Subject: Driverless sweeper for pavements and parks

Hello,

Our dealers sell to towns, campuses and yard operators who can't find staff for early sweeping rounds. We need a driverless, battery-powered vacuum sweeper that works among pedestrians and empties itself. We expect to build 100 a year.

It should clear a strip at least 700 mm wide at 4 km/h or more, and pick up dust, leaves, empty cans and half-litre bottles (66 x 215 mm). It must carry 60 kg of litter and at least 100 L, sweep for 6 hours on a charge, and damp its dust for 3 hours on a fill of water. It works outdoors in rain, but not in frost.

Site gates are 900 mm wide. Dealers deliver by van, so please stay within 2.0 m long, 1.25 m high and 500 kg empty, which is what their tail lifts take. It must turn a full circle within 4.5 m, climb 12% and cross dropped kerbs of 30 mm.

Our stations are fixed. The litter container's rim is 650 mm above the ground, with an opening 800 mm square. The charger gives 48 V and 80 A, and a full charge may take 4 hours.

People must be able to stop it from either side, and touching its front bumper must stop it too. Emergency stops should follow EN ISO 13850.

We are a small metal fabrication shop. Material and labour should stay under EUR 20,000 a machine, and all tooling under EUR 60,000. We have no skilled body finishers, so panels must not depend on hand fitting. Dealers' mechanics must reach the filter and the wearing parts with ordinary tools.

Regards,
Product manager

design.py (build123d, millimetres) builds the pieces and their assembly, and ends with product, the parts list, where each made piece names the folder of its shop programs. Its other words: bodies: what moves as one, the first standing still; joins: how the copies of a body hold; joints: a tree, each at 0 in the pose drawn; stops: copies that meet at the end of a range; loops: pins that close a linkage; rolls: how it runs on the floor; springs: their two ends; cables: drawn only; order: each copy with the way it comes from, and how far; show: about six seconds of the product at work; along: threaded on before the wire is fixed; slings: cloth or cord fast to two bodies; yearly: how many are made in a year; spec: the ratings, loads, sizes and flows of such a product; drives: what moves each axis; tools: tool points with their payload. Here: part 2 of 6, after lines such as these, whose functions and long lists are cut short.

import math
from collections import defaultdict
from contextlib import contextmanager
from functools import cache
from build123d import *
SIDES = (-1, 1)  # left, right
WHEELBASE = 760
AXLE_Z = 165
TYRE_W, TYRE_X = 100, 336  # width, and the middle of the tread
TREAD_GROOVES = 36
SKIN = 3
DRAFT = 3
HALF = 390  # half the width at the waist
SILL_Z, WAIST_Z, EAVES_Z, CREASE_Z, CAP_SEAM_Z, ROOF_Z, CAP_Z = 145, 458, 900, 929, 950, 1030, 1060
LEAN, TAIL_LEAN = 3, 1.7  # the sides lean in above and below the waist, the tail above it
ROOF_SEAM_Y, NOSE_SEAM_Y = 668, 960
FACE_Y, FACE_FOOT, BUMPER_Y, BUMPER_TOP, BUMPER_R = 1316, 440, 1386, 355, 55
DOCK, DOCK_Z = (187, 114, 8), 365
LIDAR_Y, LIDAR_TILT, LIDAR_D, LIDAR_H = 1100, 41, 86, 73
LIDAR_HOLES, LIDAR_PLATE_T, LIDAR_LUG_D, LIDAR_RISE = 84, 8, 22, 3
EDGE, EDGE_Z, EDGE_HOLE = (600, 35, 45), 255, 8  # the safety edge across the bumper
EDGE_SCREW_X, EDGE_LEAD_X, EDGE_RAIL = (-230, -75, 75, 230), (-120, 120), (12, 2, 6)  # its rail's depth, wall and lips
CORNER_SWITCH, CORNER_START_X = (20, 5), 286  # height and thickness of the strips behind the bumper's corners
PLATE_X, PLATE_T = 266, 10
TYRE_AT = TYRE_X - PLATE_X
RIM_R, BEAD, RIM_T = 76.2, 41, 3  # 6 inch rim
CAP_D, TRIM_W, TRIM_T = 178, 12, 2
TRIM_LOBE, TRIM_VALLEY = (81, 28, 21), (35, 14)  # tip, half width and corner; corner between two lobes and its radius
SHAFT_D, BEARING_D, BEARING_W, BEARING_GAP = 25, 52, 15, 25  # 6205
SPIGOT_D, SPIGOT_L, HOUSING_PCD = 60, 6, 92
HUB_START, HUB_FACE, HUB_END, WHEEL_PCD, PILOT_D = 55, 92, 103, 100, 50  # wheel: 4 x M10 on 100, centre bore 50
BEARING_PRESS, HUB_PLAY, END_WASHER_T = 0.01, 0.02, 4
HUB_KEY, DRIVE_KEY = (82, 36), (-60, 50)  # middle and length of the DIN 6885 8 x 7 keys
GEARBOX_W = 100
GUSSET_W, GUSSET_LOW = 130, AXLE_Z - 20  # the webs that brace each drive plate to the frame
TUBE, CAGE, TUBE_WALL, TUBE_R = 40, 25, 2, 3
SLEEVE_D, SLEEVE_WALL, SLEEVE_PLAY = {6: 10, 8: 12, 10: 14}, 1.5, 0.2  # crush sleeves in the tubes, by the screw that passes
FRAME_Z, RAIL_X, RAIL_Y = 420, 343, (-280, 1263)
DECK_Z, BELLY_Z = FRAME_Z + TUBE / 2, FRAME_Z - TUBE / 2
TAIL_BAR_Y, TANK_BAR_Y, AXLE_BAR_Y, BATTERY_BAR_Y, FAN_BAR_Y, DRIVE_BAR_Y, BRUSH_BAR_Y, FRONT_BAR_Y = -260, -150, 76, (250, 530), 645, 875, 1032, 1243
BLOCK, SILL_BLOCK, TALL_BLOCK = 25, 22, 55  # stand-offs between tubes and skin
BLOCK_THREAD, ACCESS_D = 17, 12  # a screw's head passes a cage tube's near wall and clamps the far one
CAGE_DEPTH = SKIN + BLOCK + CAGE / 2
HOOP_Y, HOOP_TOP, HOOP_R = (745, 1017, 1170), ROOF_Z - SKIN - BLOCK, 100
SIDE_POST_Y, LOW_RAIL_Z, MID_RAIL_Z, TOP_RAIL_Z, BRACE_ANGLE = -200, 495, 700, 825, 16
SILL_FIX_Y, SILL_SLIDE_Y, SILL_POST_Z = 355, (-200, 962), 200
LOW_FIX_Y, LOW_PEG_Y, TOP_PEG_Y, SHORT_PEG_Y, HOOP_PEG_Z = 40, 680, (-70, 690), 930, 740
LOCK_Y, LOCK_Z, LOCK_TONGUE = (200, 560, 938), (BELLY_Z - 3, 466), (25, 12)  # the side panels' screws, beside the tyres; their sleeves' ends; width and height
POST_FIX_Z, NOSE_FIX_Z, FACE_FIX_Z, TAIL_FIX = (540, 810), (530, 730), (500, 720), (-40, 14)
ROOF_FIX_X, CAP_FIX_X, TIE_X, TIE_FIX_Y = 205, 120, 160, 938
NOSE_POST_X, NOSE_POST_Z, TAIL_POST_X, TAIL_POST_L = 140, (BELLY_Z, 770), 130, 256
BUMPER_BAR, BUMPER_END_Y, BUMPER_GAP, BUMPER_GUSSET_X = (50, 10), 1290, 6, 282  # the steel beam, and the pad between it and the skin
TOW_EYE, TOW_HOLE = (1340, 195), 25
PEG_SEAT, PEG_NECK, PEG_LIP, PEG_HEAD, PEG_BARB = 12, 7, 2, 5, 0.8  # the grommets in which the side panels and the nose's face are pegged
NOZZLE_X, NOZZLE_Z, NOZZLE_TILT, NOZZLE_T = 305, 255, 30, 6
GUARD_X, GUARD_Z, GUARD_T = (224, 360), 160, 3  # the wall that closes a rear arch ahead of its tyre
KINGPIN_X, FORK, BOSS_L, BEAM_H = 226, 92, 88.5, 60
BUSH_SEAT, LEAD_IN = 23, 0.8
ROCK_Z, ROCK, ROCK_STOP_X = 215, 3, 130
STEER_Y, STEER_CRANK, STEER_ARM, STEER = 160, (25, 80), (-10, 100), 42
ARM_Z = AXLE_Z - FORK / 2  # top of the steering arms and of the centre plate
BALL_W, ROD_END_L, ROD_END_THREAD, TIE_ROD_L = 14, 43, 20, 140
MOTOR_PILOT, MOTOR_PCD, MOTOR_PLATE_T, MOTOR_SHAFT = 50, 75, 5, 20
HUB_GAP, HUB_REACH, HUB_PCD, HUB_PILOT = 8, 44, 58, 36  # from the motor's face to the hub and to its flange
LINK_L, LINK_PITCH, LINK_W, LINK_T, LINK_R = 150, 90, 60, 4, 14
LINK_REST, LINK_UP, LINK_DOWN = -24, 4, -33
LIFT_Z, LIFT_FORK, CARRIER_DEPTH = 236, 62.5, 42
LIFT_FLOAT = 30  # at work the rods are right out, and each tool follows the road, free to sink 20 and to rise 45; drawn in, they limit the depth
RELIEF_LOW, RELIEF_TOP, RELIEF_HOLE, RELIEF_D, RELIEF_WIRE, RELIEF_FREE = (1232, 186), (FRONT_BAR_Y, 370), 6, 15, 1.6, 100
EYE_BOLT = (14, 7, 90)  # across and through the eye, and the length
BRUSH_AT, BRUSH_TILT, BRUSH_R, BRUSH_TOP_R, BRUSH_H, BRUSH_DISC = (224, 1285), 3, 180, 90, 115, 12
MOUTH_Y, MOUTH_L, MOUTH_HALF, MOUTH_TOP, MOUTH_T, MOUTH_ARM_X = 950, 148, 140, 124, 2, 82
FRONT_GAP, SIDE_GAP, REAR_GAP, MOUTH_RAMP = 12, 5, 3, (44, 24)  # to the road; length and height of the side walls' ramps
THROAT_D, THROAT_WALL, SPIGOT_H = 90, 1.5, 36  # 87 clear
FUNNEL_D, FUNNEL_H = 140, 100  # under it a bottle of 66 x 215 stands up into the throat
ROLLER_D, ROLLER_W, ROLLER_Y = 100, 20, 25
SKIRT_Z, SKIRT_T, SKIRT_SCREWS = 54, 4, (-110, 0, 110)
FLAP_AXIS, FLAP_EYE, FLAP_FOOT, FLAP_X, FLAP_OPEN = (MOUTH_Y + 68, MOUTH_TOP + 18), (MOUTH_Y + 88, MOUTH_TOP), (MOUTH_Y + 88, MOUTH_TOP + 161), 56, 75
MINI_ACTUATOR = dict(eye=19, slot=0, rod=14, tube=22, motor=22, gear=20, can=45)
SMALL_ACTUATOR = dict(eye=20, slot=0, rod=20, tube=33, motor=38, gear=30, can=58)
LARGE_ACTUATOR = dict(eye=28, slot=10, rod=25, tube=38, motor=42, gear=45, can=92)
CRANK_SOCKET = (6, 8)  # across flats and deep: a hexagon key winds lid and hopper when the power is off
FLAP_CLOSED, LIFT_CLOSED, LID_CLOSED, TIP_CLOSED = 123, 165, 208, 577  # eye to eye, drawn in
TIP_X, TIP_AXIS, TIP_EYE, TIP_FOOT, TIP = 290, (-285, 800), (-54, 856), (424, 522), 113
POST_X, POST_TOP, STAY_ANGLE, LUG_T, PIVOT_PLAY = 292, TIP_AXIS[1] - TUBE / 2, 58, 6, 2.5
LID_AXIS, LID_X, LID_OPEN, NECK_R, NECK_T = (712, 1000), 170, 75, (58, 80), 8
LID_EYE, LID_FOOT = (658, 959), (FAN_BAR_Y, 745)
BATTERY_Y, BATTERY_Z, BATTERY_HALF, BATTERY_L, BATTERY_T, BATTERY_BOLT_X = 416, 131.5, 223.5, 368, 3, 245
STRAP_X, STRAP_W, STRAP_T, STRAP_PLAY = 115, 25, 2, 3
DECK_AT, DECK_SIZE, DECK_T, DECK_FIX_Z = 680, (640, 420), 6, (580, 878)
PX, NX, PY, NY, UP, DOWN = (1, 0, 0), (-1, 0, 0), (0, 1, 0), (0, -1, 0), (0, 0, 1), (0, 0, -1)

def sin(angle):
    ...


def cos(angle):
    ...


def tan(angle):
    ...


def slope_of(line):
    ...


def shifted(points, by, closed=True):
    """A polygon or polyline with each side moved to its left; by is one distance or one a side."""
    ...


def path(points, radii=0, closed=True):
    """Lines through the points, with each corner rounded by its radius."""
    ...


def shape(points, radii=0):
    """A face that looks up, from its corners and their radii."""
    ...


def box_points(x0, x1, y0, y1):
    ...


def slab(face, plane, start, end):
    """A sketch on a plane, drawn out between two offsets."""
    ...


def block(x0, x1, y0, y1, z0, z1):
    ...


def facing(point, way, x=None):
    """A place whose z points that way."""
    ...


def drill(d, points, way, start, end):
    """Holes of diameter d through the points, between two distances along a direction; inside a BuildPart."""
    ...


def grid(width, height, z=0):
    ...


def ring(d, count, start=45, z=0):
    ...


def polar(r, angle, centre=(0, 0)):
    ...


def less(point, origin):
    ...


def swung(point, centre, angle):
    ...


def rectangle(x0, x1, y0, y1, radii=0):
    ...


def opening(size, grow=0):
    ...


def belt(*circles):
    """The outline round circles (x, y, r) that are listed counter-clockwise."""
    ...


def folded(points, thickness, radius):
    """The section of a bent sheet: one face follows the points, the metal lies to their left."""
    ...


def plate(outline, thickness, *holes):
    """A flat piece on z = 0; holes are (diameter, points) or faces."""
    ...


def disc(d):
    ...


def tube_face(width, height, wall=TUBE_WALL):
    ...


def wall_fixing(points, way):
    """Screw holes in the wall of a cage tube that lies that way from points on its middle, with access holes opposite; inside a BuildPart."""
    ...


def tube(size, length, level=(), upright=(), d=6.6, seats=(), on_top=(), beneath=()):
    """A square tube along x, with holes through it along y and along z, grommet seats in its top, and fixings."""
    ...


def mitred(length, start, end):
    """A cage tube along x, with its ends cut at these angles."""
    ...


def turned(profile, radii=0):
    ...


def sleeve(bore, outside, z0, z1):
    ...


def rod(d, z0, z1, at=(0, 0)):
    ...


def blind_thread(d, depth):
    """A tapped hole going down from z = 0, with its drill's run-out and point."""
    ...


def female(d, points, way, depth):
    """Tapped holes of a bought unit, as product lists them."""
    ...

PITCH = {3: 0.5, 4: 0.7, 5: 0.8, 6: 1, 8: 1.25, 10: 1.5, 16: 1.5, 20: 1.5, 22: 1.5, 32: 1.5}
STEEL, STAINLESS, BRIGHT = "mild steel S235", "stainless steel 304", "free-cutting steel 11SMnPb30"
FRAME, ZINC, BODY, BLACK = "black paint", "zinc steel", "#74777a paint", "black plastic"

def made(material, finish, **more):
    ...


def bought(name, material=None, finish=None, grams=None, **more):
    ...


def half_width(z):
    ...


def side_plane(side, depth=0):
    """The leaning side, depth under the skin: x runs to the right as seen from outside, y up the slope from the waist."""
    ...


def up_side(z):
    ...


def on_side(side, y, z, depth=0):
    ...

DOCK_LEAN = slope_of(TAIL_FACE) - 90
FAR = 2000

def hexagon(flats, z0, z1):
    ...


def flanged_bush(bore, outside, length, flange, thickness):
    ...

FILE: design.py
@bought("flanged plain bush 10 x 12 x 20, flange 18, plastic", "filled PA6", "dark grey plastic", 1.2)
def make_long_bush():
    """A pair of them also centres an actuator's eye in its link."""
    return flanged_bush(10, 12, 20, 18, 1)


@bought("flanged plain bush 20 x 23 x 16.5, flange 30, plastic", "filled PA6", "dark grey plastic", 3.1)
def make_large_bush():
    return flanged_bush(20, 23, 16.5, 30, 1.5)


BEARING = "deep-groove ball bearing 6205-2RS, 25 x 52 x 15"


@bought(BEARING, "bearing steel 100Cr6", "bright steel", 90)
def make_bearing_outer_ring():
    return turned([(17.3, 0), (BEARING_D / 2, 0, 0.6), (BEARING_D / 2, BEARING_W, 0.6), (17.3, BEARING_W), (17.3, 11), (23.3, 11), (23.3, 4), (17.3, 4)])


@bought(BEARING, "bearing steel 100Cr6", "bright steel", 38)
def make_bearing_inner_ring():
    return turned([(SHAFT_D / 2, 0, 0.6), (17, 0), (17, 4.05), (23.25, 4.05), (23.25, 10.95), (17, 10.95), (17, BEARING_W), (SHAFT_D / 2, BEARING_W, 0.6)])


@bought("rotary shaft seal 35 x 52 x 7, type AS, nbr", "rubber", "black rubber", 18)
def make_hub_seal():
    return turned([(19, 0), (26, 0, 0.6), (26, 7, 0.6), (23.7, 7), (23.7, 2), (19.8, 2), (19.8, 6.6), (19.1, 6.6), (17.5, 5), (19, 2)])


def key(length, width=8, height=7):
    return plate(opening((length, width, width / 2)), height)


@bought(f"parallel key DIN6885 A 8 x 7 x {HUB_KEY[1]}, steel C45", "steel C45", "bright steel", 15)
def make_hub_key():
    return key(HUB_KEY[1])


@bought(f"parallel key DIN6885 A 8 x 7 x {DRIVE_KEY[1]}, steel C45", "steel C45", "bright steel", 21)
def make_drive_key():
    return key(DRIVE_KEY[1])


GLAND_HOLE, GLAND_THREAD, GLAND_L = 20.4, 10, 22
GLAND_MALE = [{"male": True, "d": 20, "pitch": PITCH[20], "from": [0, 0, 0], "to": [0, 0, -GLAND_THREAD]}]


def gland(bore):
    """Drawn with its seal closed on the cable."""
    with BuildPart() as fitting:
        add([rod(20, -GLAND_THREAD, 0), hexagon(24, 0, 5), rod(20, 5, 9), hexagon(22, 9, 17), rod(19, 17, GLAND_L)])
        add(rod(bore, -FAR, FAR), mode=Mode.SUBTRACT)
    return fitting.part


@bought("cable gland M20 x 1.5, IP68, for cables of 8 to 13 mm, with sealing ring", "PA6", BLACK, 10, threads=GLAND_MALE)
def make_power_gland():
    return gland(11)


@bought("cable gland M20 x 1.5, IP68, for cables of 5 to 9 mm, with sealing ring", "PA6", BLACK, 10, threads=GLAND_MALE)
def make_signal_gland():
    return gland(6)


VENT = "membrane vent M20 x 1.5, IP68, with sealing ring"


def membrane_vent():
    with BuildPart() as vent:
        add([rod(20, -GLAND_THREAD, 0), hexagon(24, 0, 8)])
        add(rod(12, -GLAND_THREAD, 3), mode=Mode.SUBTRACT)
    return vent.part


@bought(VENT, "PA6", BLACK, 8, threads=GLAND_MALE)
def make_battery_vent():
    return membrane_vent()


@bought(VENT, "PA6", BLACK, 8, threads=GLAND_MALE)
def make_deck_vent():
    return membrane_vent()


@bought("gland nut M20 x 1.5, 24 across flats", "brass", "brass", 6, threads=female(20, [(0, 0, 0)], UP, 4))
def make_gland_nut():
    with BuildPart() as nut:
        add(hexagon(24, 0, 4))
        add(rod(20, 0, 4), mode=Mode.SUBTRACT)
    return nut.part


@bought("rubber peg grommet for a 12 mm hole, bore 7, 2 mm panel", "rubber", "black rubber", 0.7)
def make_peg_grommet():
    r, seat, end = PEG_NECK / 2, PEG_SEAT / 2, -TUBE_WALL - PEG_LIP
    return turned([(r, end), (seat + 1.5, end, 1), (seat + 1.5, -TUBE_WALL), (seat, -TUBE_WALL), (seat, 0), (seat + 3, 0), (seat + 3, PEG_LIP), (r, PEG_LIP, 0.8)])


# ---- Pins: the head bears on z = 0, the clip's groove begins at the grip
CLIPS = {10: (8, 1.05, 16), 20: (19, 1.3, 28)}  # groove diameter and width, head
PINS = {"link": (10, LIFT_FORK + 2 * LINK_T + 0.5), "fork": (10, CAGE + 2 * NECK_T + 0.5), "eye": (10, LARGE_ACTUATOR["eye"] + 0.5), "roller": (10, ROLLER_W + 0.5),
        "king": (20, FORK + 2 * PLATE_T + 0.5), "tipping": (20, LUG_T + TUBE + 2 * (PIVOT_PLAY + 1.5)), "flap": (10, 2 * LINK_T + 1.5)}
PIN_HEAD, PIN_TIP, PIN_PLAY = 3, 2.5, 0.05


def pin_profile(kind):
    d, grip = PINS[kind]
    groove, width, head = CLIPS[d]
    r, end = (d - PIN_PLAY) / 2, -grip - width - PIN_TIP
    return [(0, end), (r, end, 0.8), (r, -grip - width), (groove / 2, -grip - width), (groove / 2, -grip), (r, -grip), (r, 0), (head / 2, 0), (head / 2, PIN_HEAD, 0.5), (0, PIN_HEAD)]


@made(BRIGHT, ZINC)
def make_link_pin():
    return turned(pin_profile("link"))


@made(BRIGHT, ZINC)
def make_fork_pin():
    return turned(pin_profile("fork"))


@made(BRIGHT, ZINC)
def make_eye_pin():
    return turned(pin_profile("eye"))


@made(STAINLESS, "stainless steel")
def make_roller_pin():
    return turned(pin_profile("roller"))


@made(BRIGHT, ZINC)
def make_flap_pin():
    return turned(pin_profile("flap"))


@made("steel C45", ZINC)
def make_king_pin():
    return turned(pin_profile("king"))


@made("steel C45", ZINC)
def make_tipping_pin():
    return turned(pin_profile("tipping"))


# ---- Frame
SPAN = 2 * RAIL_X - TUBE
FAN_FOOT_X = (85, 119)


def sleeve_seat(screw):
    return SLEEVE_D[screw] + SLEEVE_PLAY


def crush_sleeve(screw, length):
    return sleeve(SLEEVE_D[screw] - 2 * SLEEVE_WALL, SLEEVE_D[screw], -length / 2, length / 2)


@made(STEEL, FRAME)
def make_large_sleeve():
    return crush_sleeve(8, TUBE)


@made(STEEL, FRAME)
def make_small_sleeve():
    return crush_sleeve(6, TUBE)


@made(STEEL, FRAME)
def make_wide_sleeve():
    """An M6 screw slides 2.5 each way in it, as a lower side panel grows in the sun."""
    return crush_sleeve(10, TUBE)


@made(STEEL, FRAME)
def make_lock_sleeve():
    return crush_sleeve(6, LOCK_Z[1] - LOCK_Z[0])


@made(STEEL, FRAME)
def make_short_sleeve():
    # each sleeve's weld lies in a chamfer that is ground by hand, and is dressed flush; the chamfer is left out
    return crush_sleeve(6, CAGE)


def across_span(x):
    return [SPAN / 2 + side * x for side in SIDES]


@made(STEEL, FRAME)
def make_side_rail():
    with BuildPart() as rail:
        add(tube(TUBE, RAIL_Y[1] - RAIL_Y[0], [SILL_FIX_Y - RAIL_Y[0]], [y - RAIL_Y[0] for y in LOCK_Y], sleeve_seat(6)))
        drill(sleeve_seat(10), [(y - RAIL_Y[0], 0, 0) for y in SILL_SLIDE_Y], PY, -TUBE, TUBE)
    return rail.part


@made(STEEL, FRAME)
def make_cross_member():
    return tube(TUBE, SPAN)


@made(STEEL, FRAME)
def make_strap_member():
    return tube(TUBE, SPAN, upright=across_span(STRAP_X), d=sleeve_seat(6))


@made(STEEL, FRAME)
def make_front_member():
    return tube(TUBE, SPAN, upright=across_span(BRUSH_AT[0]), d=sleeve_seat(6))


@made(STEEL, FRAME)
def make_battery_member():
    return tube(TUBE, SPAN, upright=across_span(BATTERY_BOLT_X), d=sleeve_seat(8))


@made(STEEL, FRAME)
def make_fan_member():
    return tube(TUBE, SPAN, upright=[SPAN / 2 + x for x in FAN_FOOT_X], d=sleeve_seat(8))


HOUSING_SCREWS = ring(HOUSING_PCD, 4)


GUSSET_Y = (FAN_BAR_Y + TUBE / 2 + LUG_T / 2, DRIVE_BAR_Y - TUBE / 2 - LUG_T / 2)
DRIVE_SPAN = 2 * (PLATE_X - PLATE_T)


@made(STEEL, FRAME)
def make_drive_plate():
    front, rear, top, low = DRIVE_BAR_Y + TUBE / 2 - WHEELBASE, FAN_BAR_Y - TUBE / 2 - WHEELBASE, BELLY_Z - AXLE_Z, GUSSET_LOW - AXLE_Z - 4
    outline = belt((rear, top, 0), (rear, low, 0), (0, 0, 68), (GUSSET_Y[1] - WHEELBASE + 12, low, 0), (front, top, 0))
    return plate(outline, PLATE_T, disc(SPIGOT_D + 0.2), (9, HOUSING_SCREWS), rectangle(-60, 60, 100, top - 35, 20))


@made(STEEL, FRAME)
def make_drive_gusset():
    """It laps the side of a cross member; x runs inward from the drive plate."""
    return plate(shape([(0, GUSSET_LOW), (24, GUSSET_LOW), (GUSSET_W, BELLY_Z), (GUSSET_W, DECK_Z - 6), (0, DECK_Z - 6)]), LUG_T)


@made(STEEL, FRAME)
def make_drive_tie():
    return tube(TUBE, DRIVE_SPAN)


@made(STEEL, FRAME)
def make_axle_hanger():
    half, top = ROCK_STOP_X + 28, DECK_Z - 4 - ROCK_Z
    return plate(rectangle(-half, half, -23, top, [10, 10, 0, 0]), PLATE_T, disc(20.2), *[belt(*[(side * 40, 60, 15), (side * (half - 50), 70, 15), (side * (half - 50), top - 70, 15), (side * 40, top - 70, 15)][::side]) for side in SIDES])


@made(STEEL, FRAME)
def make_rock_stop():
    return tube(TUBE, FORK)


@made(STEEL, FRAME)
def make_hopper_post():
    return tube(TUBE, POST_TOP - DECK_Z)


POST_GUSSET_Z = POST_TOP - 30
STAY_RUN = -AXLE_BAR_Y - TAIL_BAR_Y - TUBE / 2
STAY_L = STAY_RUN / cos(STAY_ANGLE)


@made(STEEL, FRAME)
def make_post_stay():
    """Takes the tipping actuator's thrust from the post down to a cross member."""
    return mitred(STAY_L, STAY_ANGLE - 90, STAY_ANGLE)


@made(STEEL, FRAME)
def make_pivot_boss():
    return square_boss(TUBE, 50)


@made(STEEL, FRAME)
def make_post_gusset():
    return plate(shape([(0, 0), (10, 0), (28, SIDE_POST_Y - CAGE / 2 - RAIL_Y[0]), (0, SIDE_POST_Y - CAGE / 2 - RAIL_Y[0])]), LUG_T)


@made(STEEL, FRAME)
def make_actuator_lug():
    y, z = less((BATTERY_BAR_Y[1] - TUBE / 2, DECK_Z), TIP_FOOT)
    return plate(belt((0, 0, 10), (y, z - 34, 0), (y + 34, z, 0), (y + 34, z + 10, 0)) - rectangle(y, y + TUBE, z - TUBE, z), LUG_T, disc(10.2))


LID_POST_TOP = LID_FOOT[1] - 30


@made(STEEL, FRAME)
def make_lid_post():
    return tube(TUBE, LID_POST_TOP - DECK_Z)


@made(STEEL, FRAME)
def make_fork_plate():
    low = LID_POST_TOP - LID_FOOT[1]
    return plate(belt((-TUBE / 2, low, 0), (TUBE / 2, low, 0), (0, 0, 12)), NECK_T, disc(10.2))


HINGE_LUG_T = 20


@made(STEEL, FRAME)
def make_hinge_lug():
    y, z = less((HOOP_Y[0] - CAGE / 2, HOOP_TOP), LID_AXIS)
    return plate(belt((0, 0, 16), (y, z - CAGE + 2, 0), (y, z - 2, 0)), HINGE_LUG_T, disc(12))


def lift_fork(height, depth=20):
    """A channel that carries two link pins; its web lies so far behind them."""
    half = LIFT_FORK / 2
    with BuildPart() as fork:
        add(slab(folded([(half, 18), (half, -depth), (-half, -depth), (-half, 18)], LINK_T, LINK_T + 1), Plane.XY, -22, height))
        drill(10.2, [(0, 0, 0), (0, 0, LINK_PITCH)], PX, -LIFT_FORK, LIFT_FORK)
    return fork.part


@made(STEEL, FRAME)
def make_lift_hanger():
    return lift_fork(BELLY_Z - LIFT_Z)


# ---- Cage
def leg_x(z):
    """The middle of a leaning cage tube."""
    return HALF - tan(LEAN) * (z - WAIST_Z) - CAGE_DEPTH / cos(LEAN)


FOOT_Z = DECK_Z + CAGE / 2 * sin(LEAN)
HOOP_LINE = [(side * leg_x(z), z) for side, z in ((1, FOOT_Z), (1, HOOP_TOP - CAGE / 2), (-1, HOOP_TOP - CAGE / 2), (-1, FOOT_Z))]


def up_leg(z):
    """How far up a leg a fixing lies that meets the skin at the height z."""
    return up_side(z) - up_side(FOOT_Z) - CAGE_DEPTH * tan(LEAN)


def hoop(fixings=(), tops=(), deck=(), seats=()):
    with BuildPart() as bow:
        add(Solid.sweep(Plane(origin=(HOOP_LINE[0][0], 0, FOOT_Z), x_dir=PY, z_dir=side_plane(1).y_dir) * tube_face(CAGE, CAGE), Plane.XZ * path(HOOP_LINE, HOOP_R, closed=False)))
        for side in SIDES:
            wall_fixing([on_side(side, 0, z, CAGE_DEPTH).position for z in fixings], side_plane(side).z_dir)
            drill(PEG_SEAT, [on_side(side, 0, z, CAGE_DEPTH).position for z in seats], side_plane(side).z_dir, 0, CAGE)
            wall_fixing([(side * x, 0, HOOP_TOP - CAGE / 2) for x in tops], UP)
            drill(sleeve_seat(6), [(side * leg_x(z), 0, z) for z in deck], PY, -CAGE, CAGE)
    return bow.part


@made(STEEL, FRAME)
def make_rear_hoop():
    return hoop(tops=[ROOF_FIX_X], seats=[HOOP_PEG_Z])


@made(STEEL, FRAME)
def make_middle_hoop():
    return hoop(NOSE_FIX_Z, [0, CAP_FIX_X], DECK_FIX_Z)


@made(STEEL, FRAME)
def make_front_hoop():
    return hoop(tops=[0, CAP_FIX_X])


@made(STEEL, FRAME)
def make_side_post():
    return tube(CAGE, up_leg(TOP_RAIL_Z) + CAGE / 2, on_top=[up_leg(z) for z in POST_FIX_Z])


LONG_RAIL_Y, SHORT_RAIL_Y = (SIDE_POST_Y + CAGE / 2, HOOP_Y[0] - CAGE / 2), (HOOP_Y[0] + CAGE / 2, HOOP_Y[1] - CAGE / 2)


@made(STEEL, FRAME)
def make_low_rail():
    return tube(CAGE, LONG_RAIL_Y[1] - LONG_RAIL_Y[0], on_top=[LOW_FIX_Y - LONG_RAIL_Y[0]], seats=[LOW_PEG_Y - LONG_RAIL_Y[0]])


@made(STEEL, FRAME)
def make_top_rail():
    return tube(CAGE, LONG_RAIL_Y[1] - LONG_RAIL_Y[0], seats=[y - LONG_RAIL_Y[0] for y in TOP_PEG_Y])


BRACE_L = (LONG_RAIL_Y[1] - LONG_RAIL_Y[0]) / cos(BRACE_ANGLE)


@made(STEEL, FRAME)
def make_side_brace():
    """Takes the pull of the hopper's posts and of the lid's hinge down to the frame."""
    return mitred(BRACE_L, BRACE_ANGLE, BRACE_ANGLE)


@made(STEEL, FRAME)
def make_short_rail():
    return tube(CAGE, SHORT_RAIL_Y[1] - SHORT_RAIL_Y[0], seats=[SHORT_PEG_Y - SHORT_RAIL_Y[0]])


@made(STEEL, FRAME)
def make_sill_post():
    return tube(CAGE, BELLY_Z - SILL_POST_Z + 20, on_top=[BELLY_Z - SILL_POST_Z])


TAIL_POST_DEPTH = SKIN + TALL_BLOCK + CAGE / 2
TAIL_POST_TOP = (BELLY_Z - DOCK_Z - (TAIL_POST_DEPTH + CAGE / 2) * sin(DOCK_LEAN)) / cos(DOCK_LEAN)  # up the panel from the bay's middle
COLLECTOR_AT = TAIL_POST_TOP - TAIL_POST_L + 12  # its pads hang 20 under the apron, where the robot backs onto a dock's sprung contacts


@made(STEEL, FRAME)
def make_tail_post():
    return tube(CAGE, TAIL_POST_L, on_top=[TAIL_POST_TOP - v for v in TAIL_FIX], beneath=[TAIL_POST_TOP - COLLECTOR_AT])

@made(STEEL, FRAME)
def make_nose_post():
    return tube(CAGE, NOSE_POST_Z[1] - NOSE_POST_Z[0], seats=[z - NOSE_POST_Z[0] for z in FACE_FIX_Z])


BUMPER_DEPTH = SKIN + BUMPER_GAP
BUMPER_BACK = BUMPER_Y - BUMPER_DEPTH - BUMPER_BAR[1]


def bumper_line(depth):
    """The bumper's corners from above, right to left, so deep under its skin."""
    corners = ((1, BUMPER_END_Y), (1, BUMPER_Y), (-1, BUMPER_Y), (-1, BUMPER_END_Y))
    return shifted([(side * (half_width(EDGE_Z) - tan(DRAFT) * (y - NOSE_SEAM_Y)), y) for side, y in corners], depth, closed=False)


@made(STEEL, FRAME)
def make_bumper_beam():
    """It backs the safety edge, and wraps both corners."""
    height, thickness = BUMPER_BAR
    with BuildPart() as beam:
        add(slab(folded(bumper_line(BUMPER_DEPTH), thickness, BUMPER_R - BUMPER_DEPTH - thickness), Plane.XY, -height / 2, height / 2))
        for d, xs in ((6, EDGE_SCREW_X), (EDGE_HOLE, EDGE_LEAD_X)):
            drill(d, [(x, BUMPER_BACK, 0) for x in xs], PY, 0, thickness)
    return beam.part


def bumper_gusset(*foot):
    """From the front member down to the beam; foot: its lowest corners."""
    front, low, top = RAIL_Y[1], BELLY_Z + TUBE_R, DECK_Z - TUBE_R
    return shape([(front, low), (front + 7, low), *foot, (BUMPER_BACK, EDGE_Z + BUMPER_BAR[0] / 2), (front + 20, top), (front, top)], [0, 0, *[20 * (len(foot) > 2)] * (len(foot) - 1), 0, 0, 10, 0])


BUMPER_FOOT = (BUMPER_BACK, EDGE_Z - BUMPER_BAR[0] / 2)


@made(STEEL, FRAME)
def make_bumper_gusset():
    return plate(bumper_gusset((BUMPER_BACK - 20, BUMPER_FOOT[1]), BUMPER_FOOT), PLATE_T)


@made(STEEL, FRAME)
def make_tow_gusset():
    """The middle gusset; a hook reaches its eye under the chin."""
    y, z = TOW_EYE
    reach = BUMPER_BACK - y
    return plate(bumper_gusset((y - reach, z - reach), (y + reach, z - reach), BUMPER_FOOT), PLATE_T, (TOW_HOLE, [TOW_EYE]))


LIDAR_BRACKET_Y = (HOOP_Y[1] + CAGE / 2 - LIDAR_Y, HOOP_Y[2] - CAGE / 2 - LIDAR_Y)
LIDAR_SCREWS = grid(LIDAR_HOLES, LIDAR_HOLES)


@made(STEEL, FRAME)
def make_lidar_bracket():
    return plate(rectangle(-55, 55, *LIDAR_BRACKET_Y), LUG_T, (6, LIDAR_SCREWS), disc(60))


NOZZLE_LINE = [(RAIL_Y[1], DECK_Z - 5), (RAIL_Y[1], NOZZLE_Z), polar(50, 270 - NOZZLE_TILT, (RAIL_Y[1], NOZZLE_Z))]
NOZZLE_PLACE = facing((0, *polar(32, 270 - NOZZLE_TILT, NOZZLE_LINE[1])), (0, cos(NOZZLE_TILT), -sin(NOZZLE_TILT))) * Pos(0, 0, NOZZLE_T)


@made(STEEL, FRAME)
def make_nozzle_bracket():
    with BuildPart() as bracket:
        add(slab(folded(NOZZLE_LINE, NOZZLE_T, NOZZLE_T), Plane.YZ, -15, 15))
        with Locations(NOZZLE_PLACE):
            Cylinder(5.25, 3 * NOZZLE_T, mode=Mode.SUBTRACT)
    return bracket.part


@made(STEEL, FRAME)
def make_splash_guard():
    """Its notch passes the cables and the hose that run under the frame."""
    (inner, outer), rail, notch = GUARD_X, RAIL_X - TUBE / 2, (BATTERY_BOLT_X + 17, BELLY_Z - 48)
    corners = [(inner, GUARD_Z), (outer, GUARD_Z), (outer, BELLY_Z), (rail, BELLY_Z), (rail, notch[1]), notch, (notch[0], DECK_Z - 5), (inner, DECK_Z - 5)]
    return plate(shape(corners, [15, 15, 0, 0, 10, 10, 0, 0]), GUARD_T)


# ---- Stand-offs: glued to the skin, and screwed through a tube. The side panels come off from outside, and open the way to the rest
def standoff(length, wedge=0):
    with BuildPart() as post:
        add(slab(shape([(-BLOCK / 2, 0), (BLOCK / 2, 0), (BLOCK / 2, length - BLOCK / 2 * tan(wedge)), (-BLOCK / 2, length + BLOCK / 2 * tan(wedge))]), Plane.XZ, -BLOCK / 2, BLOCK / 2))
        add(Rot(180, 0, 0) * turned([(0, 0), *blind_thread(6, BLOCK_THREAD)]) if length > BLOCK else rod(6, 0, 2 * length), mode=Mode.SUBTRACT)
    return post.part


@made("ABS", BLACK)
def make_panel_block():
    return standoff(BLOCK)


@made("ABS", BLACK)
def make_wedge_block():
    return standoff(SILL_BLOCK, LEAN)


@made("ABS", BLACK)
def make_tall_block():
    return standoff(TALL_BLOCK)


@made("ABS", BLACK)
def make_bumper_pad():
    """It fills the gap between skin and beam behind the safety edge."""
    return plate(opening((2 * CORNER_START_X - 10, EDGE[1] + 5, 3)), BUMPER_GAP, *edge_holes())


LOCK_REACH = half_width(LOCK_Z[1]) - SKIN / cos(LEAN) - RAIL_X


@made("aluminium 6061-T6", "aluminium")
def make_lock_tongue():
    """Glued in a side panel, it lies on a sleeve of the side rail; its screw is worked from below, through the wheel arch."""
    width, height = LOCK_TONGUE
    with BuildPart() as tongue:
        add(slab(shape([(-10, 0), (LOCK_REACH, 0), (LOCK_REACH - height * tan(LEAN), height), (-10, height)]), Plane.XZ, -width / 2, width / 2))
        drill(6, [(0, 0, 0)], UP, 0, height)
    return tongue.part


PEG_END = -TUBE_WALL - PEG_LIP
PANEL_PEG = [(0, PEG_END - PEG_HEAD), (2.5, PEG_END - PEG_HEAD), (PEG_NECK / 2 + PEG_BARB, PEG_END - 2), (PEG_NECK / 2 + PEG_BARB, PEG_END - PEG_BARB), (PEG_NECK / 2, PEG_END), (PEG_NECK / 2, PEG_LIP), (9, PEG_LIP, 0.5),
             (9, BLOCK - 4), (15, BLOCK - 4), (15, BLOCK), (0, BLOCK)]


@made("ABS", BLACK)
def make_panel_peg():
    return turned(PANEL_PEG)


# ---- Wheel unit: z runs outward along the axle
BEARING_Z = (0, BEARING_W + BEARING_GAP)
SEAL_Z = HUB_START + 1
SEAT_R = (BEARING_D - BEARING_PRESS) / 2
HOUSING = [(SEAT_R, -SPIGOT_L, 0.8), (SPIGOT_D / 2, -SPIGOT_L, 0.8), (SPIGOT_D / 2, 0), (56, 0, 0.5), (56, 10, 0.5), (34, 10), (34, SEAL_Z + 8, 1), (SEAT_R, SEAL_Z + 8, 0.8),
           (SEAT_R, BEARING_Z[1]), (23, BEARING_Z[1]), (23, BEARING_W), (SEAT_R, BEARING_W)]
WHEEL_HUB = [(SHAFT_D / 2, HUB_START, 0.5), (17.5, HUB_START, 1), (17.5, SEAL_Z + 11), (24, SEAL_Z + 11, 1), (24, HUB_FACE - 12), (62, HUB_FACE - 12, 1), (62, HUB_FACE, 1),
             (PILOT_D / 2, HUB_FACE), (PILOT_D / 2, HUB_END, 1), (SHAFT_D / 2, HUB_END, 0.5)]
BEARING_SPACER = [(SHAFT_D / 2 + 0.25, 0), (16, 0, 0.5), (16, BEARING_GAP, 0.5), (SHAFT_D / 2 + 0.25, BEARING_GAP)]
SHAFT_END, SHAFT_THREAD = HUB_END - 1, 22
JOURNAL_R, SLIP_R = (SHAFT_D + BEARING_PRESS) / 2, (SHAFT_D - HUB_PLAY) / 2
SHAFT_TIP = [(16, 0, 0.5), (JOURNAL_R, 0), (JOURNAL_R, HUB_START), (SLIP_R, HUB_START + 1), (SLIP_R, SHAFT_END, 1), *[(r, SHAFT_END + z) for r, z in blind_thread(10, SHAFT_THREAD)]]
STUB_SHAFT = [(0, -SPIGOT_L), (16, -SPIGOT_L, 0.5), *SHAFT_TIP]
DRIVE_END = -PLATE_T - GEARBOX_W + 4
DRIVE_SHAFT = [(0, DRIVE_END), (SLIP_R, DRIVE_END, 1), (SLIP_R, -SPIGOT_L), (16, -SPIGOT_L, 0.5), *SHAFT_TIP]
WHEEL_BOLTS = ring(WHEEL_PCD, 4)
KEY_FLOOR, KEY_ROOF = SHAFT_D / 2 - 4, SHAFT_D / 2 + 3.3  # DIN 6885, 8 x 7


def key_place(middle):
    return facing((KEY_FLOOR, 0, middle), PX, UP)


@made("steel C45", ZINC)
def make_bearing_housing():
    with BuildPart() as housing:
        add(turned(HOUSING))
        drill(9, HOUSING_SCREWS, UP, -1, 11)
    return housing.part


@made("steel C45", ZINC)
def make_wheel_hub():
    with BuildPart() as hub:
        add(turned(WHEEL_HUB))
        add(block(0, KEY_ROOF, -4, 4, HUB_START, HUB_END), mode=Mode.SUBTRACT)
        drill(10, WHEEL_BOLTS, UP, HUB_FACE - 13, HUB_FACE + 1)
    return hub.part


@made(BRIGHT, "bright steel")
def make_bearing_spacer():
    return turned(BEARING_SPACER)


def keyed_shaft(profile, *keys):
    with BuildPart() as shaft:
        add(turned(profile))
        for middle, length in keys:
            add(key_place(middle) * key(length), mode=Mode.SUBTRACT)
    return shaft.part


@made("alloy steel 42CrMo4", "bright steel")
def make_stub_shaft():
    return keyed_shaft(STUB_SHAFT, HUB_KEY)


@made("alloy steel 42CrMo4", "bright steel")
def make_drive_shaft():
    return keyed_shaft(DRIVE_SHAFT, HUB_KEY, DRIVE_KEY)


WHEEL = "pneumatic wheel 330 x 100 on a 6 inch steel rim, 4 x M10 on 100, 200 kg"


def tyre_section(depth, bead=RIM_R):
    side = [(bead, BEAD - depth), (CAP_D / 2 + 2 + depth, BEAD - depth), (CAP_D / 2 + 6 + depth, TYRE_W / 2 - depth), (AXLE_Z - depth, TYRE_W / 2 - depth)]
    return shape([(r, TYRE_AT - z) for r, z in side] + [(r, TYRE_AT + z) for r, z in side[::-1]], [0, 0, 12 - depth / 2, 48 - depth, 48 - depth, 12 - depth / 2, 0, 0])


@bought(WHEEL, "rubber", "black rubber", 3000)
def make_tyre():
    tread = tyre_section(-1) - tyre_section(2.5)
    grooves = [slab((tread & rectangle(start, FAR, -FAR, FAR)).face(), Plane.XZ, -1.5, 1.5) for start in (120, 138)]
    with BuildPart() as tyre:
        with BuildSketch(Plane.XZ):
            add(tyre_section(0))
            add(tyre_section(10), mode=Mode.SUBTRACT)
        revolve(axis=Axis.Z)
        add([Rot(0, 0, (k + 0.5) * 360 / TREAD_GROOVES) * grooves[k % 2] for k in range(TREAD_GROOVES)], mode=Mode.SUBTRACT)
    return tyre.part


RIM_EDGE, RIM_BORE = TYRE_AT + BEAD + RIM_T, RIM_R - RIM_T
CAP_CATCH, CAP_BARB = RIM_EDGE - 14, 0.6


@bought(WHEEL, "steel", FRAME, 2100)
def make_rim():
    inner, flange = 2 * TYRE_AT - RIM_EDGE, CAP_D / 2 - 2
    with BuildPart() as rim:
        add(turned([(RIM_BORE, inner), (flange, inner), (flange, inner + RIM_T), (RIM_R, inner + RIM_T), (RIM_R, RIM_EDGE - RIM_T), (flange, RIM_EDGE - RIM_T), (flange, RIM_EDGE), (RIM_BORE, RIM_EDGE, 1),
                    (RIM_BORE, CAP_CATCH), (RIM_BORE + 1.2, CAP_CATCH), (RIM_BORE + 1.2, HUB_FACE + 4), (PILOT_D / 2 + 0.1, HUB_FACE + 4), (PILOT_D / 2 + 0.1, HUB_FACE), (RIM_BORE, HUB_FACE)]))
        drill(11, WHEEL_BOLTS, UP, HUB_FACE - 1, HUB_FACE + 5)
    return rim.part


def trim_face(grow=0):
    (tip, half, corner), (valley, blend) = TRIM_LOBE, TRIM_VALLEY
    outline = [tuple(Vector(*p).rotate(Axis.Z, 45 + 90 * k))[:2] for k in range(4) for p in ((tip, -half), (tip, half), (valley, valley))]
    outer, inner = (shape(shifted(outline, by), [corner - by, corner - by, blend + by] * 4).outer_wire() for by in (-grow, TRIM_W + grow))
    return Face(outer, [inner])


CAP_FACE = RIM_EDGE + 3


CLAW_R, CLAW_W, CLAW_TIP = RIM_BORE - 0.35, 12, CAP_CATCH - 3.5


def claw_windows():
    """The openings through which the barbs are moulded; the trim's lobes cover them."""
    rims = [Pos(0, 0, z) * path(box_points(CLAW_R - grow / 3, CLAW_R + 2.5 + grow, -CLAW_W / 2 - grow, CLAW_W / 2 + grow)) for z, grow in ((CAP_CATCH, 0), (CAP_FACE, 0.9))]
    return [Rot(0, 0, 45 + 90 * k) * Solid.make_loft(rims, ruled=True) for k in range(4)]


@made("ABS", "#1c1c1e plastic")
def make_hub_cap():
    barb = CLAW_R + 0.2 + CAP_BARB
    side = shape([(CLAW_R - 2, RIM_EDGE), (CLAW_R - 1.6, CLAW_TIP), (CLAW_R - 0.5, CLAW_TIP), (barb, CAP_CATCH - 0.7), (barb + 0.2, RIM_EDGE)])
    front = shape([(k * (CLAW_W / 2 - less_by), z) for k, less_by, z in ((-1, 0, RIM_EDGE), (-1, 0.3, CLAW_TIP), (1, 0.3, CLAW_TIP), (1, 0, RIM_EDGE))])
    with BuildPart() as cap:
        add(turned([(0, RIM_EDGE), (CAP_D / 2, RIM_EDGE), (CAP_D / 2, CAP_FACE, 1), (0, CAP_FACE)]))
        with PolarLocations(0, 4, 45):
            add(slab(side, Plane.XZ, -CLAW_W, CLAW_W) & slab(front, Plane.YZ, 0, CAP_D))
        add(claw_windows(), mode=Mode.SUBTRACT)
        add(slab(trim_face(0.3), Plane.XY, CAP_FACE - 1, CAP_FACE), mode=Mode.SUBTRACT)
    return cap.part


@made("aluminium 5052-H32", "aluminium")
def make_hub_trim():
    return plate(trim_face(), TRIM_T)


DRIVE = "brushless right-angle gear motor 48 V 1000 W, 30:1, hollow shaft 25, with 24 V spring brake, hand release and encoder"
GEARBOX_SCREWS = [(x, y, -PLATE_T) for x, y, _ in HOUSING_SCREWS]
DRIVE_MID, DRIVE_TOP = -PLATE_T - GEARBOX_W / 2, 305
RELEASE_AT = (283, DRIVE_MID - 58)  # where a Bowden cable pulls the brake's release lever


@bought(DRIVE, "aluminium and steel", "#8d9399 paint", 13300, threads=female(8, GEARBOX_SCREWS, DOWN, 16))
def make_drive_gearmotor():
    """The motor stands along x, with the brake and the encoder on its tail."""
    with BuildPart() as unit:
        add(slab(rectangle(-60, 75, -60, 60, [25, 6, 6, 25]), Plane.XY, -PLATE_T - GEARBOX_W, -PLATE_T))
        with Locations(facing((0, 0, DRIVE_MID), PX)):
            add(slab(opening((GEARBOX_W - 4, GEARBOX_W - 4, 10)), Plane.XY, 75, 87))
            add([rod(84, 87, 235), rod(92, 235, 280), rod(58, 280, DRIVE_TOP)])
            add([rod(94, z, z + 5) for z in range(97, 230, 14)])
        add(block(RELEASE_AT[0] - 4, RELEASE_AT[0] + 4, -6, 6, RELEASE_AT[1] - 6, DRIVE_MID))
        add([rod(40.2, -FAR, 0), rod(52.2, DRIVE_MID - 10.1, DRIVE_MID + 10.1)], mode=Mode.SUBTRACT)
        drill(8, GEARBOX_SCREWS, DOWN, 0, 16)
    return unit.part


@bought(DRIVE, "steel", "bright steel", 700)
def make_drive_output():
    with BuildPart() as hollow:
        add([sleeve(SHAFT_D, 40, -PLATE_T - GEARBOX_W, -PLATE_T), sleeve(SHAFT_D, 52, DRIVE_MID - 10, DRIVE_MID + 10)])
        add(block(0, KEY_ROOF, -4, 4, -FAR, 0), mode=Mode.SUBTRACT)
    return hollow.part


# ---- Motor face and hub: the motor stands on z = 0, its shaft points down
MOTOR_SCREWS, HUB_SCREWS = ring(MOTOR_PCD, 4), ring(HUB_PCD, 4)
MOTOR_HOLES = (disc(MOTOR_PILOT + 0.2), (6.6, MOTOR_SCREWS))
HUB_HOLES = (disc(HUB_PILOT + 0.2), (6.6, HUB_SCREWS))
MOTOR_HUB = [(MOTOR_SHAFT / 2, -HUB_REACH - 2, 0.5), (HUB_PILOT / 2, -HUB_REACH - 2, 0.5), (HUB_PILOT / 2, -HUB_REACH), (38, -HUB_REACH, 0.5), (38, 8 - HUB_REACH, 0.5), (18, 8 - HUB_REACH), (18, -HUB_GAP, 0.5), (MOTOR_SHAFT / 2, -HUB_GAP, 0.5)]
MOTOR_KEY_ROOF = MOTOR_SHAFT / 2 + 2.8  # DIN 6885, 6 x 6
MOTOR_TAPS = female(6, MOTOR_SCREWS, UP, 14)
SHAFT_TAP = female(8, [(0, 0, -HUB_REACH - 1)], UP, 19)


def motor_face():
    """Pilot, shaft seat and tapped holes of a motor; inside a BuildPart."""
    add(rod(MOTOR_PILOT, -3, 0))
    add(rod(28.2, -3, 30), mode=Mode.SUBTRACT)
    drill(6, MOTOR_SCREWS, UP, 0, 14)


def motor_shaft():
    r, end = MOTOR_SHAFT / 2 - 0.01, -HUB_REACH - 1
    with BuildPart() as shaft:
        add(turned([(0, end + 19), (4, end + 19), (4, end), (r, end, 0.8), (r, -HUB_GAP), (14, -HUB_GAP), (14, 29.9), (0, 29.9)]))
        add(facing((r - 3.5, 0, (end - HUB_GAP) / 2), PX, UP) * key(32, 6, 6))
    return shaft.part


@made("steel C45", ZINC)
def make_motor_hub():
    with BuildPart() as hub:
        add(turned(MOTOR_HUB))
        add(block(0, MOTOR_KEY_ROOF, -3, 3, -FAR, 0), mode=Mode.SUBTRACT)
        drill(6, HUB_SCREWS, UP, -HUB_REACH - 1, 9 - HUB_REACH)
    return hub.part


# ---- Rear axle
@made(STEEL, FRAME)
def make_axle_beam():
    with BuildPart() as beam:
        add(slab(tube_face(TUBE, BEAM_H), Plane.YZ, 0, 2 * KINGPIN_X - TUBE))
    return beam.part


def square_boss(length, reach=TUBE / 2):
    """The seat of two large bushes, with a lead-in at each end; it reaches further toward +x."""
    with BuildPart() as boss:
        add(block(-TUBE / 2, reach, -TUBE / 2, TUBE / 2, -length / 2, length / 2))
        Hole(BUSH_SEAT / 2)
        chamfer(boss.edges().filter_by(GeomType.CIRCLE), LEAD_IN)
    return boss.part


@made(STEEL, FRAME)
def make_axle_boss():
    return square_boss(BOSS_L)


@made(STEEL, FRAME)
def make_knuckle_plate():
    return plate(opening((124, 124, 8)), PLATE_T, disc(SPIGOT_D + 0.2), (8, HOUSING_SCREWS))


KNUCKLE_REACH = PLATE_X - PLATE_T - KINGPIN_X


@made(STEEL, FRAME)
def make_knuckle_lug():
    return plate(belt((0, 0, 23), (KNUCKLE_REACH, -48, 0), (KNUCKLE_REACH, 48, 0)), PLATE_T, disc(20.2))


@made(STEEL, FRAME)
def make_steering_arm():
    return plate(belt((0, 0, 23), (KNUCKLE_REACH, -48, 0), (KNUCKLE_REACH, 48, 0), (*STEER_ARM, 15)), PLATE_T, disc(20.2), (10.2, [STEER_ARM]))


STEER_FACE = ARM_Z + HUB_REACH


@made(STEEL, FRAME)
def make_steering_bracket():
    with BuildPart() as bracket:
        add(slab(folded([(-58, 22), (-58, -MOTOR_PLATE_T), (58, -MOTOR_PLATE_T), (58, 22)], MOTOR_PLATE_T, MOTOR_PLATE_T), Plane.XZ, -50, STEER_Y - TUBE / 2))
        drill(MOTOR_PILOT + 0.2, [(0, 0, 0)], DOWN, -1, 10)
        drill(6.6, MOTOR_SCREWS, DOWN, -1, 10)
    return bracket.part


CRANK_PINS = [(side * STEER_CRANK[0], -STEER_CRANK[1]) for side in SIDES]


@made(STEEL, ZINC)
def make_centre_plate():
    return plate(belt((0, 0, 42), *[(*p, 15) for p in CRANK_PINS]), PLATE_T, *HUB_HOLES, (10.2, CRANK_PINS))


def knuckle_turn(steering):
    """The right knuckle's angle at an angle of the centre plate."""
    def opposite(turn):
        crank = swung((STEER_CRANK[0], STEER_Y - STEER_CRANK[1]), (0, STEER_Y), turn)
        span, arm = math.dist(crank, king), math.hypot(*STEER_ARM)
        return slope_of((king, crank)) - math.degrees(math.acos((span**2 + arm**2 - tie**2) / (2 * span * arm)))

    king, tie = (KINGPIN_X, 0), math.hypot(KINGPIN_X + STEER_ARM[0] - STEER_CRANK[0], STEER_ARM[1] - STEER_Y + STEER_CRANK[1])
    return opposite(steering) - opposite(0)


@made(STEEL, FRAME)
def make_lock_stop():
    """The knuckle plate's inner face meets it at full lock; the tie rods stop the other wheel."""
    near, far = (swung((KNUCKLE_REACH, y), (0, 0), knuckle_turn(-STEER)) for y in (36, 58))
    return plate(shape([(-80, TUBE / 2), (near[0], TUBE / 2), near, far, (far[0] - 14, far[1])]), PLATE_T)


STEER_MOTOR, STEER_TOP = "brushless planetary gear motor 48 V 400 W, 200:1, 120 N m, with 24 V spring brake and absolute encoder", 265


@bought(STEER_MOTOR, "aluminium and steel", "#8d9399 paint", 7250, threads=MOTOR_TAPS)
def make_steering_gearmotor():
    with BuildPart() as unit:
        add([slab(opening((90, 90, 8)), Plane.XY, 0, 16), rod(86, 16, 100), slab(opening((80, 80, 12)), Plane.XY, 100, 200), rod(76, 200, 240), rod(60, 240, STEER_TOP)])
        motor_face()
    return unit.part


@bought(STEER_MOTOR, "steel", "bright steel", 250, threads=SHAFT_TAP)
def make_steering_output():
    return motor_shaft()


ROD_END, BALL_D = "lined ball joint head DIN ISO 12240-4 K, M10 inside, bore 10", 19.05


@bought(ROD_END, "zinc steel", ZINC, 55, threads=female(10, [(ROD_END_L, 0, 0)], NX, ROD_END_THREAD))
def make_rod_end():
    with BuildPart() as eye:
        Cylinder(13, 10.5)
        with Locations(facing((0, 0, 0), PX)):
            add([rod(15, 11.3, ROD_END_L), hexagon(17, ROD_END_L - 6.5, ROD_END_L)])
            add(rod(10, ROD_END_L - ROD_END_THREAD, ROD_END_L), mode=Mode.SUBTRACT)
        Sphere(BALL_D / 2 + 0.03, mode=Mode.SUBTRACT)
    return eye.part


@bought(ROD_END, "bearing steel", "chrome", 17)
def make_rod_end_ball():
    with BuildPart() as ball:
        Sphere(BALL_D / 2)
        Box(BALL_D + 1, BALL_D + 1, BALL_W, mode=Mode.INTERSECT)
        Cylinder(5, BALL_W, mode=Mode.SUBTRACT)
    return ball.part


@bought(f"ROD M10x{TIE_ROD_L}")
def make_tie_rod():
    return turned([(0, -TIE_ROD_L), (5, -TIE_ROD_L, 0.6), (5, 0, 0.6), (0, 0)])


# ---- Actuators: the rear eye is the origin, with its pin along z; the rod points along x and the motor lies toward y
def actuator_case(closed, eye, slot, rod, tube, motor, gear, can, width=0, crank=False):
    low, axis = eye / 2 + 4, Location(Plane.YZ)
    with BuildPart() as case:
        add(slab(rectangle(-eye / 2, low, -eye / 2, eye / 2, [eye / 2, 0, 0, eye / 2]), Plane.XY, -(width or eye) / 2, (width or eye) / 2))
        add(slab(belt((0, 0, motor / 2 + 3), (motor, 0, motor / 2 + 3)), Plane.YZ, low, low + gear))
        end = closed - rod / 2 - 9
        add(axis * turned([(rod / 2 + 0.1, low + gear), (tube / 2, low + gear), (tube / 2, end - 14), (tube / 2 + 1.5, end - 14), (tube / 2 + 1.5, end, 1), (rod / 2 + 0.1, end)]))
        add(axis * Pos(motor, 0) * turned([(0, low + gear), (motor / 2 - 2, low + gear), (motor / 2 - 2, low + gear + can, 2), (0, low + gear + can)]))
        drill(10.2, [(0, 0, 0)], UP, -eye, eye)
        if slot:
            add(block(-eye, eye / 2 - 2, -eye, eye, -slot / 2, slot / 2), mode=Mode.SUBTRACT)
        if crank:
            flats, depth = CRANK_SOCKET
            add([Pos(low + gear / 2, motor / 2, side * (motor / 2 + 3)) * hexagon(flats, -depth, depth) for side in SIDES], mode=Mode.SUBTRACT)
    return case.part


def actuator_rod(closed, eye, slot, rod, gear, play=0, width=0, **_):
    """Its eye is the origin; it is drawn out toward the case by play, or has a boss of that width."""
    with BuildPart() as ram:
        tail = eye / 2 + 4 + gear - closed
        add(Location(Plane.YZ) * turned([(0, tail), (rod / 2, tail), (rod / 2, rod / 2, 2), (0, rod / 2)]))
        if width:
            Cylinder(eye / 2 + 1, width)
        if slot:
            add(slab(rectangle(-eye / 2 - 4, eye / 2, -eye / 2, eye / 2, [0, 4, 4, 0]), Plane.XY, -eye / 2, eye / 2))
            add(block(2 - eye / 2, eye, -eye, eye, -slot / 2, slot / 2), mode=Mode.SUBTRACT)
        add(slab(Pos(-play / 2, 0) * opening((play + 10.2, 10.2, 5.1)), Plane.XY, -rod, rod) if play else Solid.make_cylinder(5.1, 2 * rod, Plane.XY.offset(-rod)), mode=Mode.SUBTRACT)
    return ram.part


FLAP_ACTUATOR = "sealed linear actuator 24 V 1 A, 250 N, 12 mm/s, stroke 40, 10 mm eyes, self-locking, with absolute position sensor"  # it pulls 160 N against the mouth's 1.3 kPa
LIFT_ACTUATOR = f"sealed linear actuator 24 V 4 A, 1500 N, 6 mm/s, stroke 50, 10 mm eyes, the rod's slotted by {LIFT_FLOAT}, self-locking, with end switches and Hall sensor"
# Lid and hopper are run to a position, and seated at a low current; their strokes reach 6 past the seat
LID_ACTUATOR = "sealed linear actuator 24 V 7 A, 2000 N, 10 mm/s, stroke 90, 10 mm eyes, self-locking, with end switches, absolute position sensor and hand-crank socket"
TIP_ACTUATOR = "sealed linear actuator 24 V 12 A, 3500 N, 14 mm/s, stroke 400, 10 mm eyes, self-locking, with end switches, absolute position sensor and hand-crank socket"


@bought(FLAP_ACTUATOR, "aluminium and steel", "aluminium", 180)
def make_flap_actuator():
    return actuator_case(FLAP_CLOSED, **MINI_ACTUATOR)


@bought(FLAP_ACTUATOR, "stainless steel", "chrome", 60)
def make_flap_rod():
    return actuator_rod(FLAP_CLOSED, width=MINI_ACTUATOR["eye"], **MINI_ACTUATOR)


@bought(LIFT_ACTUATOR, "aluminium and steel", "aluminium", 750)
def make_lift_actuator():
    return actuator_case(LIFT_CLOSED, **SMALL_ACTUATOR)


@bought(LIFT_ACTUATOR, "stainless steel", "chrome", 180)
def make_lift_rod():
    return actuator_rod(LIFT_CLOSED, play=LIFT_FLOAT, **SMALL_ACTUATOR)


@bought(LID_ACTUATOR, "aluminium and steel", "aluminium", 850)
def make_lid_actuator():
    return actuator_case(LID_CLOSED, width=CAGE - 1, crank=True, **SMALL_ACTUATOR)


@bought(LID_ACTUATOR, "stainless steel", "chrome", 250)
def make_lid_rod():
    return actuator_rod(LID_CLOSED, width=CAGE - 1, **SMALL_ACTUATOR)


@bought(TIP_ACTUATOR, "aluminium and steel", "aluminium", 2300)
def make_tipping_actuator():
    return actuator_case(TIP_CLOSED, crank=True, **LARGE_ACTUATOR)


@bought(TIP_ACTUATOR, "stainless steel", "chrome", 1000)
def make_tipping_rod():
    return actuator_rod(TIP_CLOSED, **LARGE_ACTUATOR)


# ---- Lift: a parallelogram with the actuator on its diagonal
LINK_END = polar(LINK_L, LINK_REST)
LINK_WEB = (LINK_L - 50, LINK_L - 12, LINK_R + 15)  # from, to, height
CARRIER_FRONT = LINK_END[0] + CARRIER_DEPTH + LINK_T


@made(STEEL, ZINC)
def make_link():
    start, end, top = LINK_WEB
    side = [(-LINK_R, -LINK_R), (LINK_L + LINK_R, -LINK_R), (LINK_L + LINK_R, LINK_R), (end, LINK_R), (end, top), (start, top), (start, LINK_R), (-LINK_R, LINK_R)]
    with BuildPart() as link:
        add(slab(folded([(LINK_W / 2, -LINK_R), (LINK_W / 2, top), (-LINK_W / 2, top), (-LINK_W / 2, -LINK_R)], LINK_T, LINK_T), Plane.XZ, -LINK_L - LINK_R, LINK_R))
        add(slab(shape(side, [LINK_R, LINK_R, 12, 0, 0, 0, 3, LINK_R]), Plane.YZ, -LINK_W, LINK_W), mode=Mode.INTERSECT)
        drill(12, [(0, 0, 0), (0, LINK_L, 0)], PX, -LINK_W, LINK_W)
    return link.part


@made(STAINLESS, "stainless steel")
def make_carrier():
    return lift_fork(LINK_PITCH + 22, CARRIER_DEPTH)


def brush_place(side):
    """The face of a brush's gearmotor; the tips touch the floor at the front."""
    return Pos(side * BRUSH_AT[0], BRUSH_AT[1], BRUSH_R * sin(BRUSH_TILT)) * Rot(-BRUSH_TILT, 0, 0) * Pos(0, 0, BRUSH_H + HUB_REACH)


@made(STAINLESS, "stainless steel")
def make_brush_plate():
    rear = ((brush_place(1) * Pos(0, 0, -MOTOR_PLATE_T)).position.Y - BRUSH_BAR_Y - CARRIER_FRONT) / cos(BRUSH_TILT)
    return plate(shape([(-26, -rear), (26, -rear), (48, -48), (48, 48), (-48, 48), (-48, -48)], [0, 0, 20, 12, 12, 20]), MOTOR_PLATE_T, *MOTOR_HOLES)


@made(STAINLESS, "stainless steel")
def make_spring_lug():
    web = BRUSH_BAR_Y + CARRIER_FRONT - RELIEF_LOW[0]
    return plate(belt((0, 0, 7), (web, 6, 0), (web, -10, 0)), LINK_T, disc(RELIEF_HOLE))


@bought(f"eye bolt DIN 444 LB M6 x {EYE_BOLT[2]}, stainless", "stainless steel", "stainless steel", 22, threads=[{"male": True, "d": 6, "pitch": 1, "from": [0, 0, 10], "to": [0, 0, EYE_BOLT[2]]}])
def make_eye_bolt():
    across_eye, width, length = EYE_BOLT
    with BuildPart() as bolt:
        add([slab(disc(across_eye), Plane.YZ, -width / 2, width / 2), rod(6, 0, length)])
        drill(RELIEF_HOLE, [(0, 0, 0)], PX, -width, width)
    return bolt.part


HOOK_R = (RELIEF_D - RELIEF_WIRE) / 2
HOOK_AT = [RELIEF_HOLE / 2 + math.sqrt((HOOK_R - RELIEF_WIRE / 2) ** 2 - (width / 2) ** 2) for width in (LINK_T, EYE_BOLT[1])]  # from each hole to its hook's middle
RELIEF_L = math.dist(RELIEF_LOW, RELIEF_TOP)


@bought(f"tension spring with hooks, wire {RELIEF_WIRE}, outer {RELIEF_D}, free length {RELIEF_FREE}, 45 coils, 0.5 N/mm over 8 N, stainless", "stainless spring steel 301", "stainless steel", 32)
def make_relief_spring():
    """Stretched to 180; z runs from the lug's hole to the eye bolt's."""
    low, high = HOOK_AT[0], RELIEF_L - HOOK_AT[1]
    with BuildPart() as spring:
        add(sleeve(RELIEF_D - 2 * RELIEF_WIRE - 0.1, RELIEF_D + 0.1, low + HOOK_R, high - HOOK_R))
        for z, way in ((low, -1), (high, 1)):
            bow = [(HOOK_R * cos(angle), 0, z + way * HOOK_R * sin(angle)) for angle in (0, 70, 140)]
            root = (HOOK_R, 0, z - way * (HOOK_R + 1))
            add(Solid.sweep(Plane(origin=root, z_dir=(0, 0, way)) * disc(RELIEF_WIRE), Wire([Edge.make_line(root, bow[0]), Edge.make_three_point_arc(*bow)])))
    return spring.part


BRUSH_MOTOR, BRUSH_MOTOR_END = "sealed right-angle gear motor 24 V 90 W, 25:1, 120 rpm, keyed shaft 20", (-170, 0, 38)


@bought(BRUSH_MOTOR, "aluminium and steel", FRAME, 3250, threads=MOTOR_TAPS)
def make_brush_gearmotor():
    with BuildPart() as unit:
        add([slab(opening((88, 88, 10)), Plane.XY, 0, 72), rod(56, 72, 77)])
        add(facing((-44, 0, BRUSH_MOTOR_END[2]), NX) * turned([(0, 0), (30, 0), (30, 12), (35, 12), (35, -BRUSH_MOTOR_END[0] - 44, 4), (0, -BRUSH_MOTOR_END[0] - 44)]))
        motor_face()
    return unit.part


@bought(BRUSH_MOTOR, "steel", "bright steel", 250, threads=SHAFT_TAP)
def make_brush_output():
    return motor_shaft()


@bought("conical side brush 360, polypropylene bristles on a plastic disc", "PP", BLACK, 1500)
def make_brush():
    with BuildPart() as brush:
        add(turned([(HUB_PILOT / 2 + 0.1, 0), (HUB_PILOT / 2 + 0.1, -BRUSH_DISC), (BRUSH_TOP_R - 22, -BRUSH_DISC), (BRUSH_R - 40, -BRUSH_H), (BRUSH_R, -BRUSH_H), (BRUSH_TOP_R, 0)]))
        drill(6.6, HUB_SCREWS, DOWN, 0, BRUSH_DISC)
    return brush.part

# ---- Suction mouth: the origin lies on the floor under the throat
HOOD = [(side * x, z) for side in SIDES for x, z in ((MOUTH_HALF, SIDE_GAP), (MOUTH_HALF, 70), (MOUTH_ARM_X + 6, MOUTH_TOP))[::-side]]
YOKE_Y, YOKE_Z = FRONT_BAR_Y - CARRIER_FRONT - LINK_T, (FLAP_FOOT[1] - 87, FLAP_FOOT[1] + 18)
SKIRT_HOLES = [(x, SKIRT_Z) for x in SKIRT_SCREWS]


@made(STAINLESS, "stainless steel")
def make_mouth_hood():
    with BuildPart() as hood:
        add(slab(folded(HOOD, MOUTH_T, MOUTH_T), Plane.XZ, -MOUTH_L / 2, MOUTH_L / 2))
        drill(FUNNEL_D + 0.4, [(0, 0, MOUTH_TOP)], UP, -1, 5)
        add(Pos(0, MOUTH_L / 2, SIDE_GAP) * slab(shape([(-MOUTH_RAMP[0], 0), (0, 0), (0, MOUTH_RAMP[1])]), Plane.YZ, -FAR, FAR), mode=Mode.SUBTRACT)
    return hood.part


@made(STAINLESS, "stainless steel")
def make_mouth_wall():
    """The rear one is welded in. The front one is the flap, which opens 110 high for cans and bottles.
    A choke drops out when the fan stops, the mouth is lifted and the flap opened."""
    rim = shifted(HOOD, MOUTH_T, closed=False)
    return plate(shape([(rim[0][0], SKIRT_Z - 10), *rim[1:-1], (rim[-1][0], SKIRT_Z - 10)]), MOUTH_T, (6.6, SKIRT_HOLES))


@bought(f"reducing cone for conveying pipe, {FUNNEL_D} to {THROAT_D} x {THROAT_WALL}, {FUNNEL_H} long, weld ends, stainless", "stainless steel", "stainless steel", 430)
def make_mouth_funnel():
    outside = [(FUNNEL_D / 2, 0), (FUNNEL_D / 2, MOUTH_T), (THROAT_D / 2, FUNNEL_H)]
    return turned(outside + [(r - THROAT_WALL, z) for r, z in outside[::-1]])


@made(STAINLESS, "stainless steel")
def make_mouth_spigot():
    return sleeve(THROAT_D - 2 * THROAT_WALL, THROAT_D, 0, SPIGOT_H)
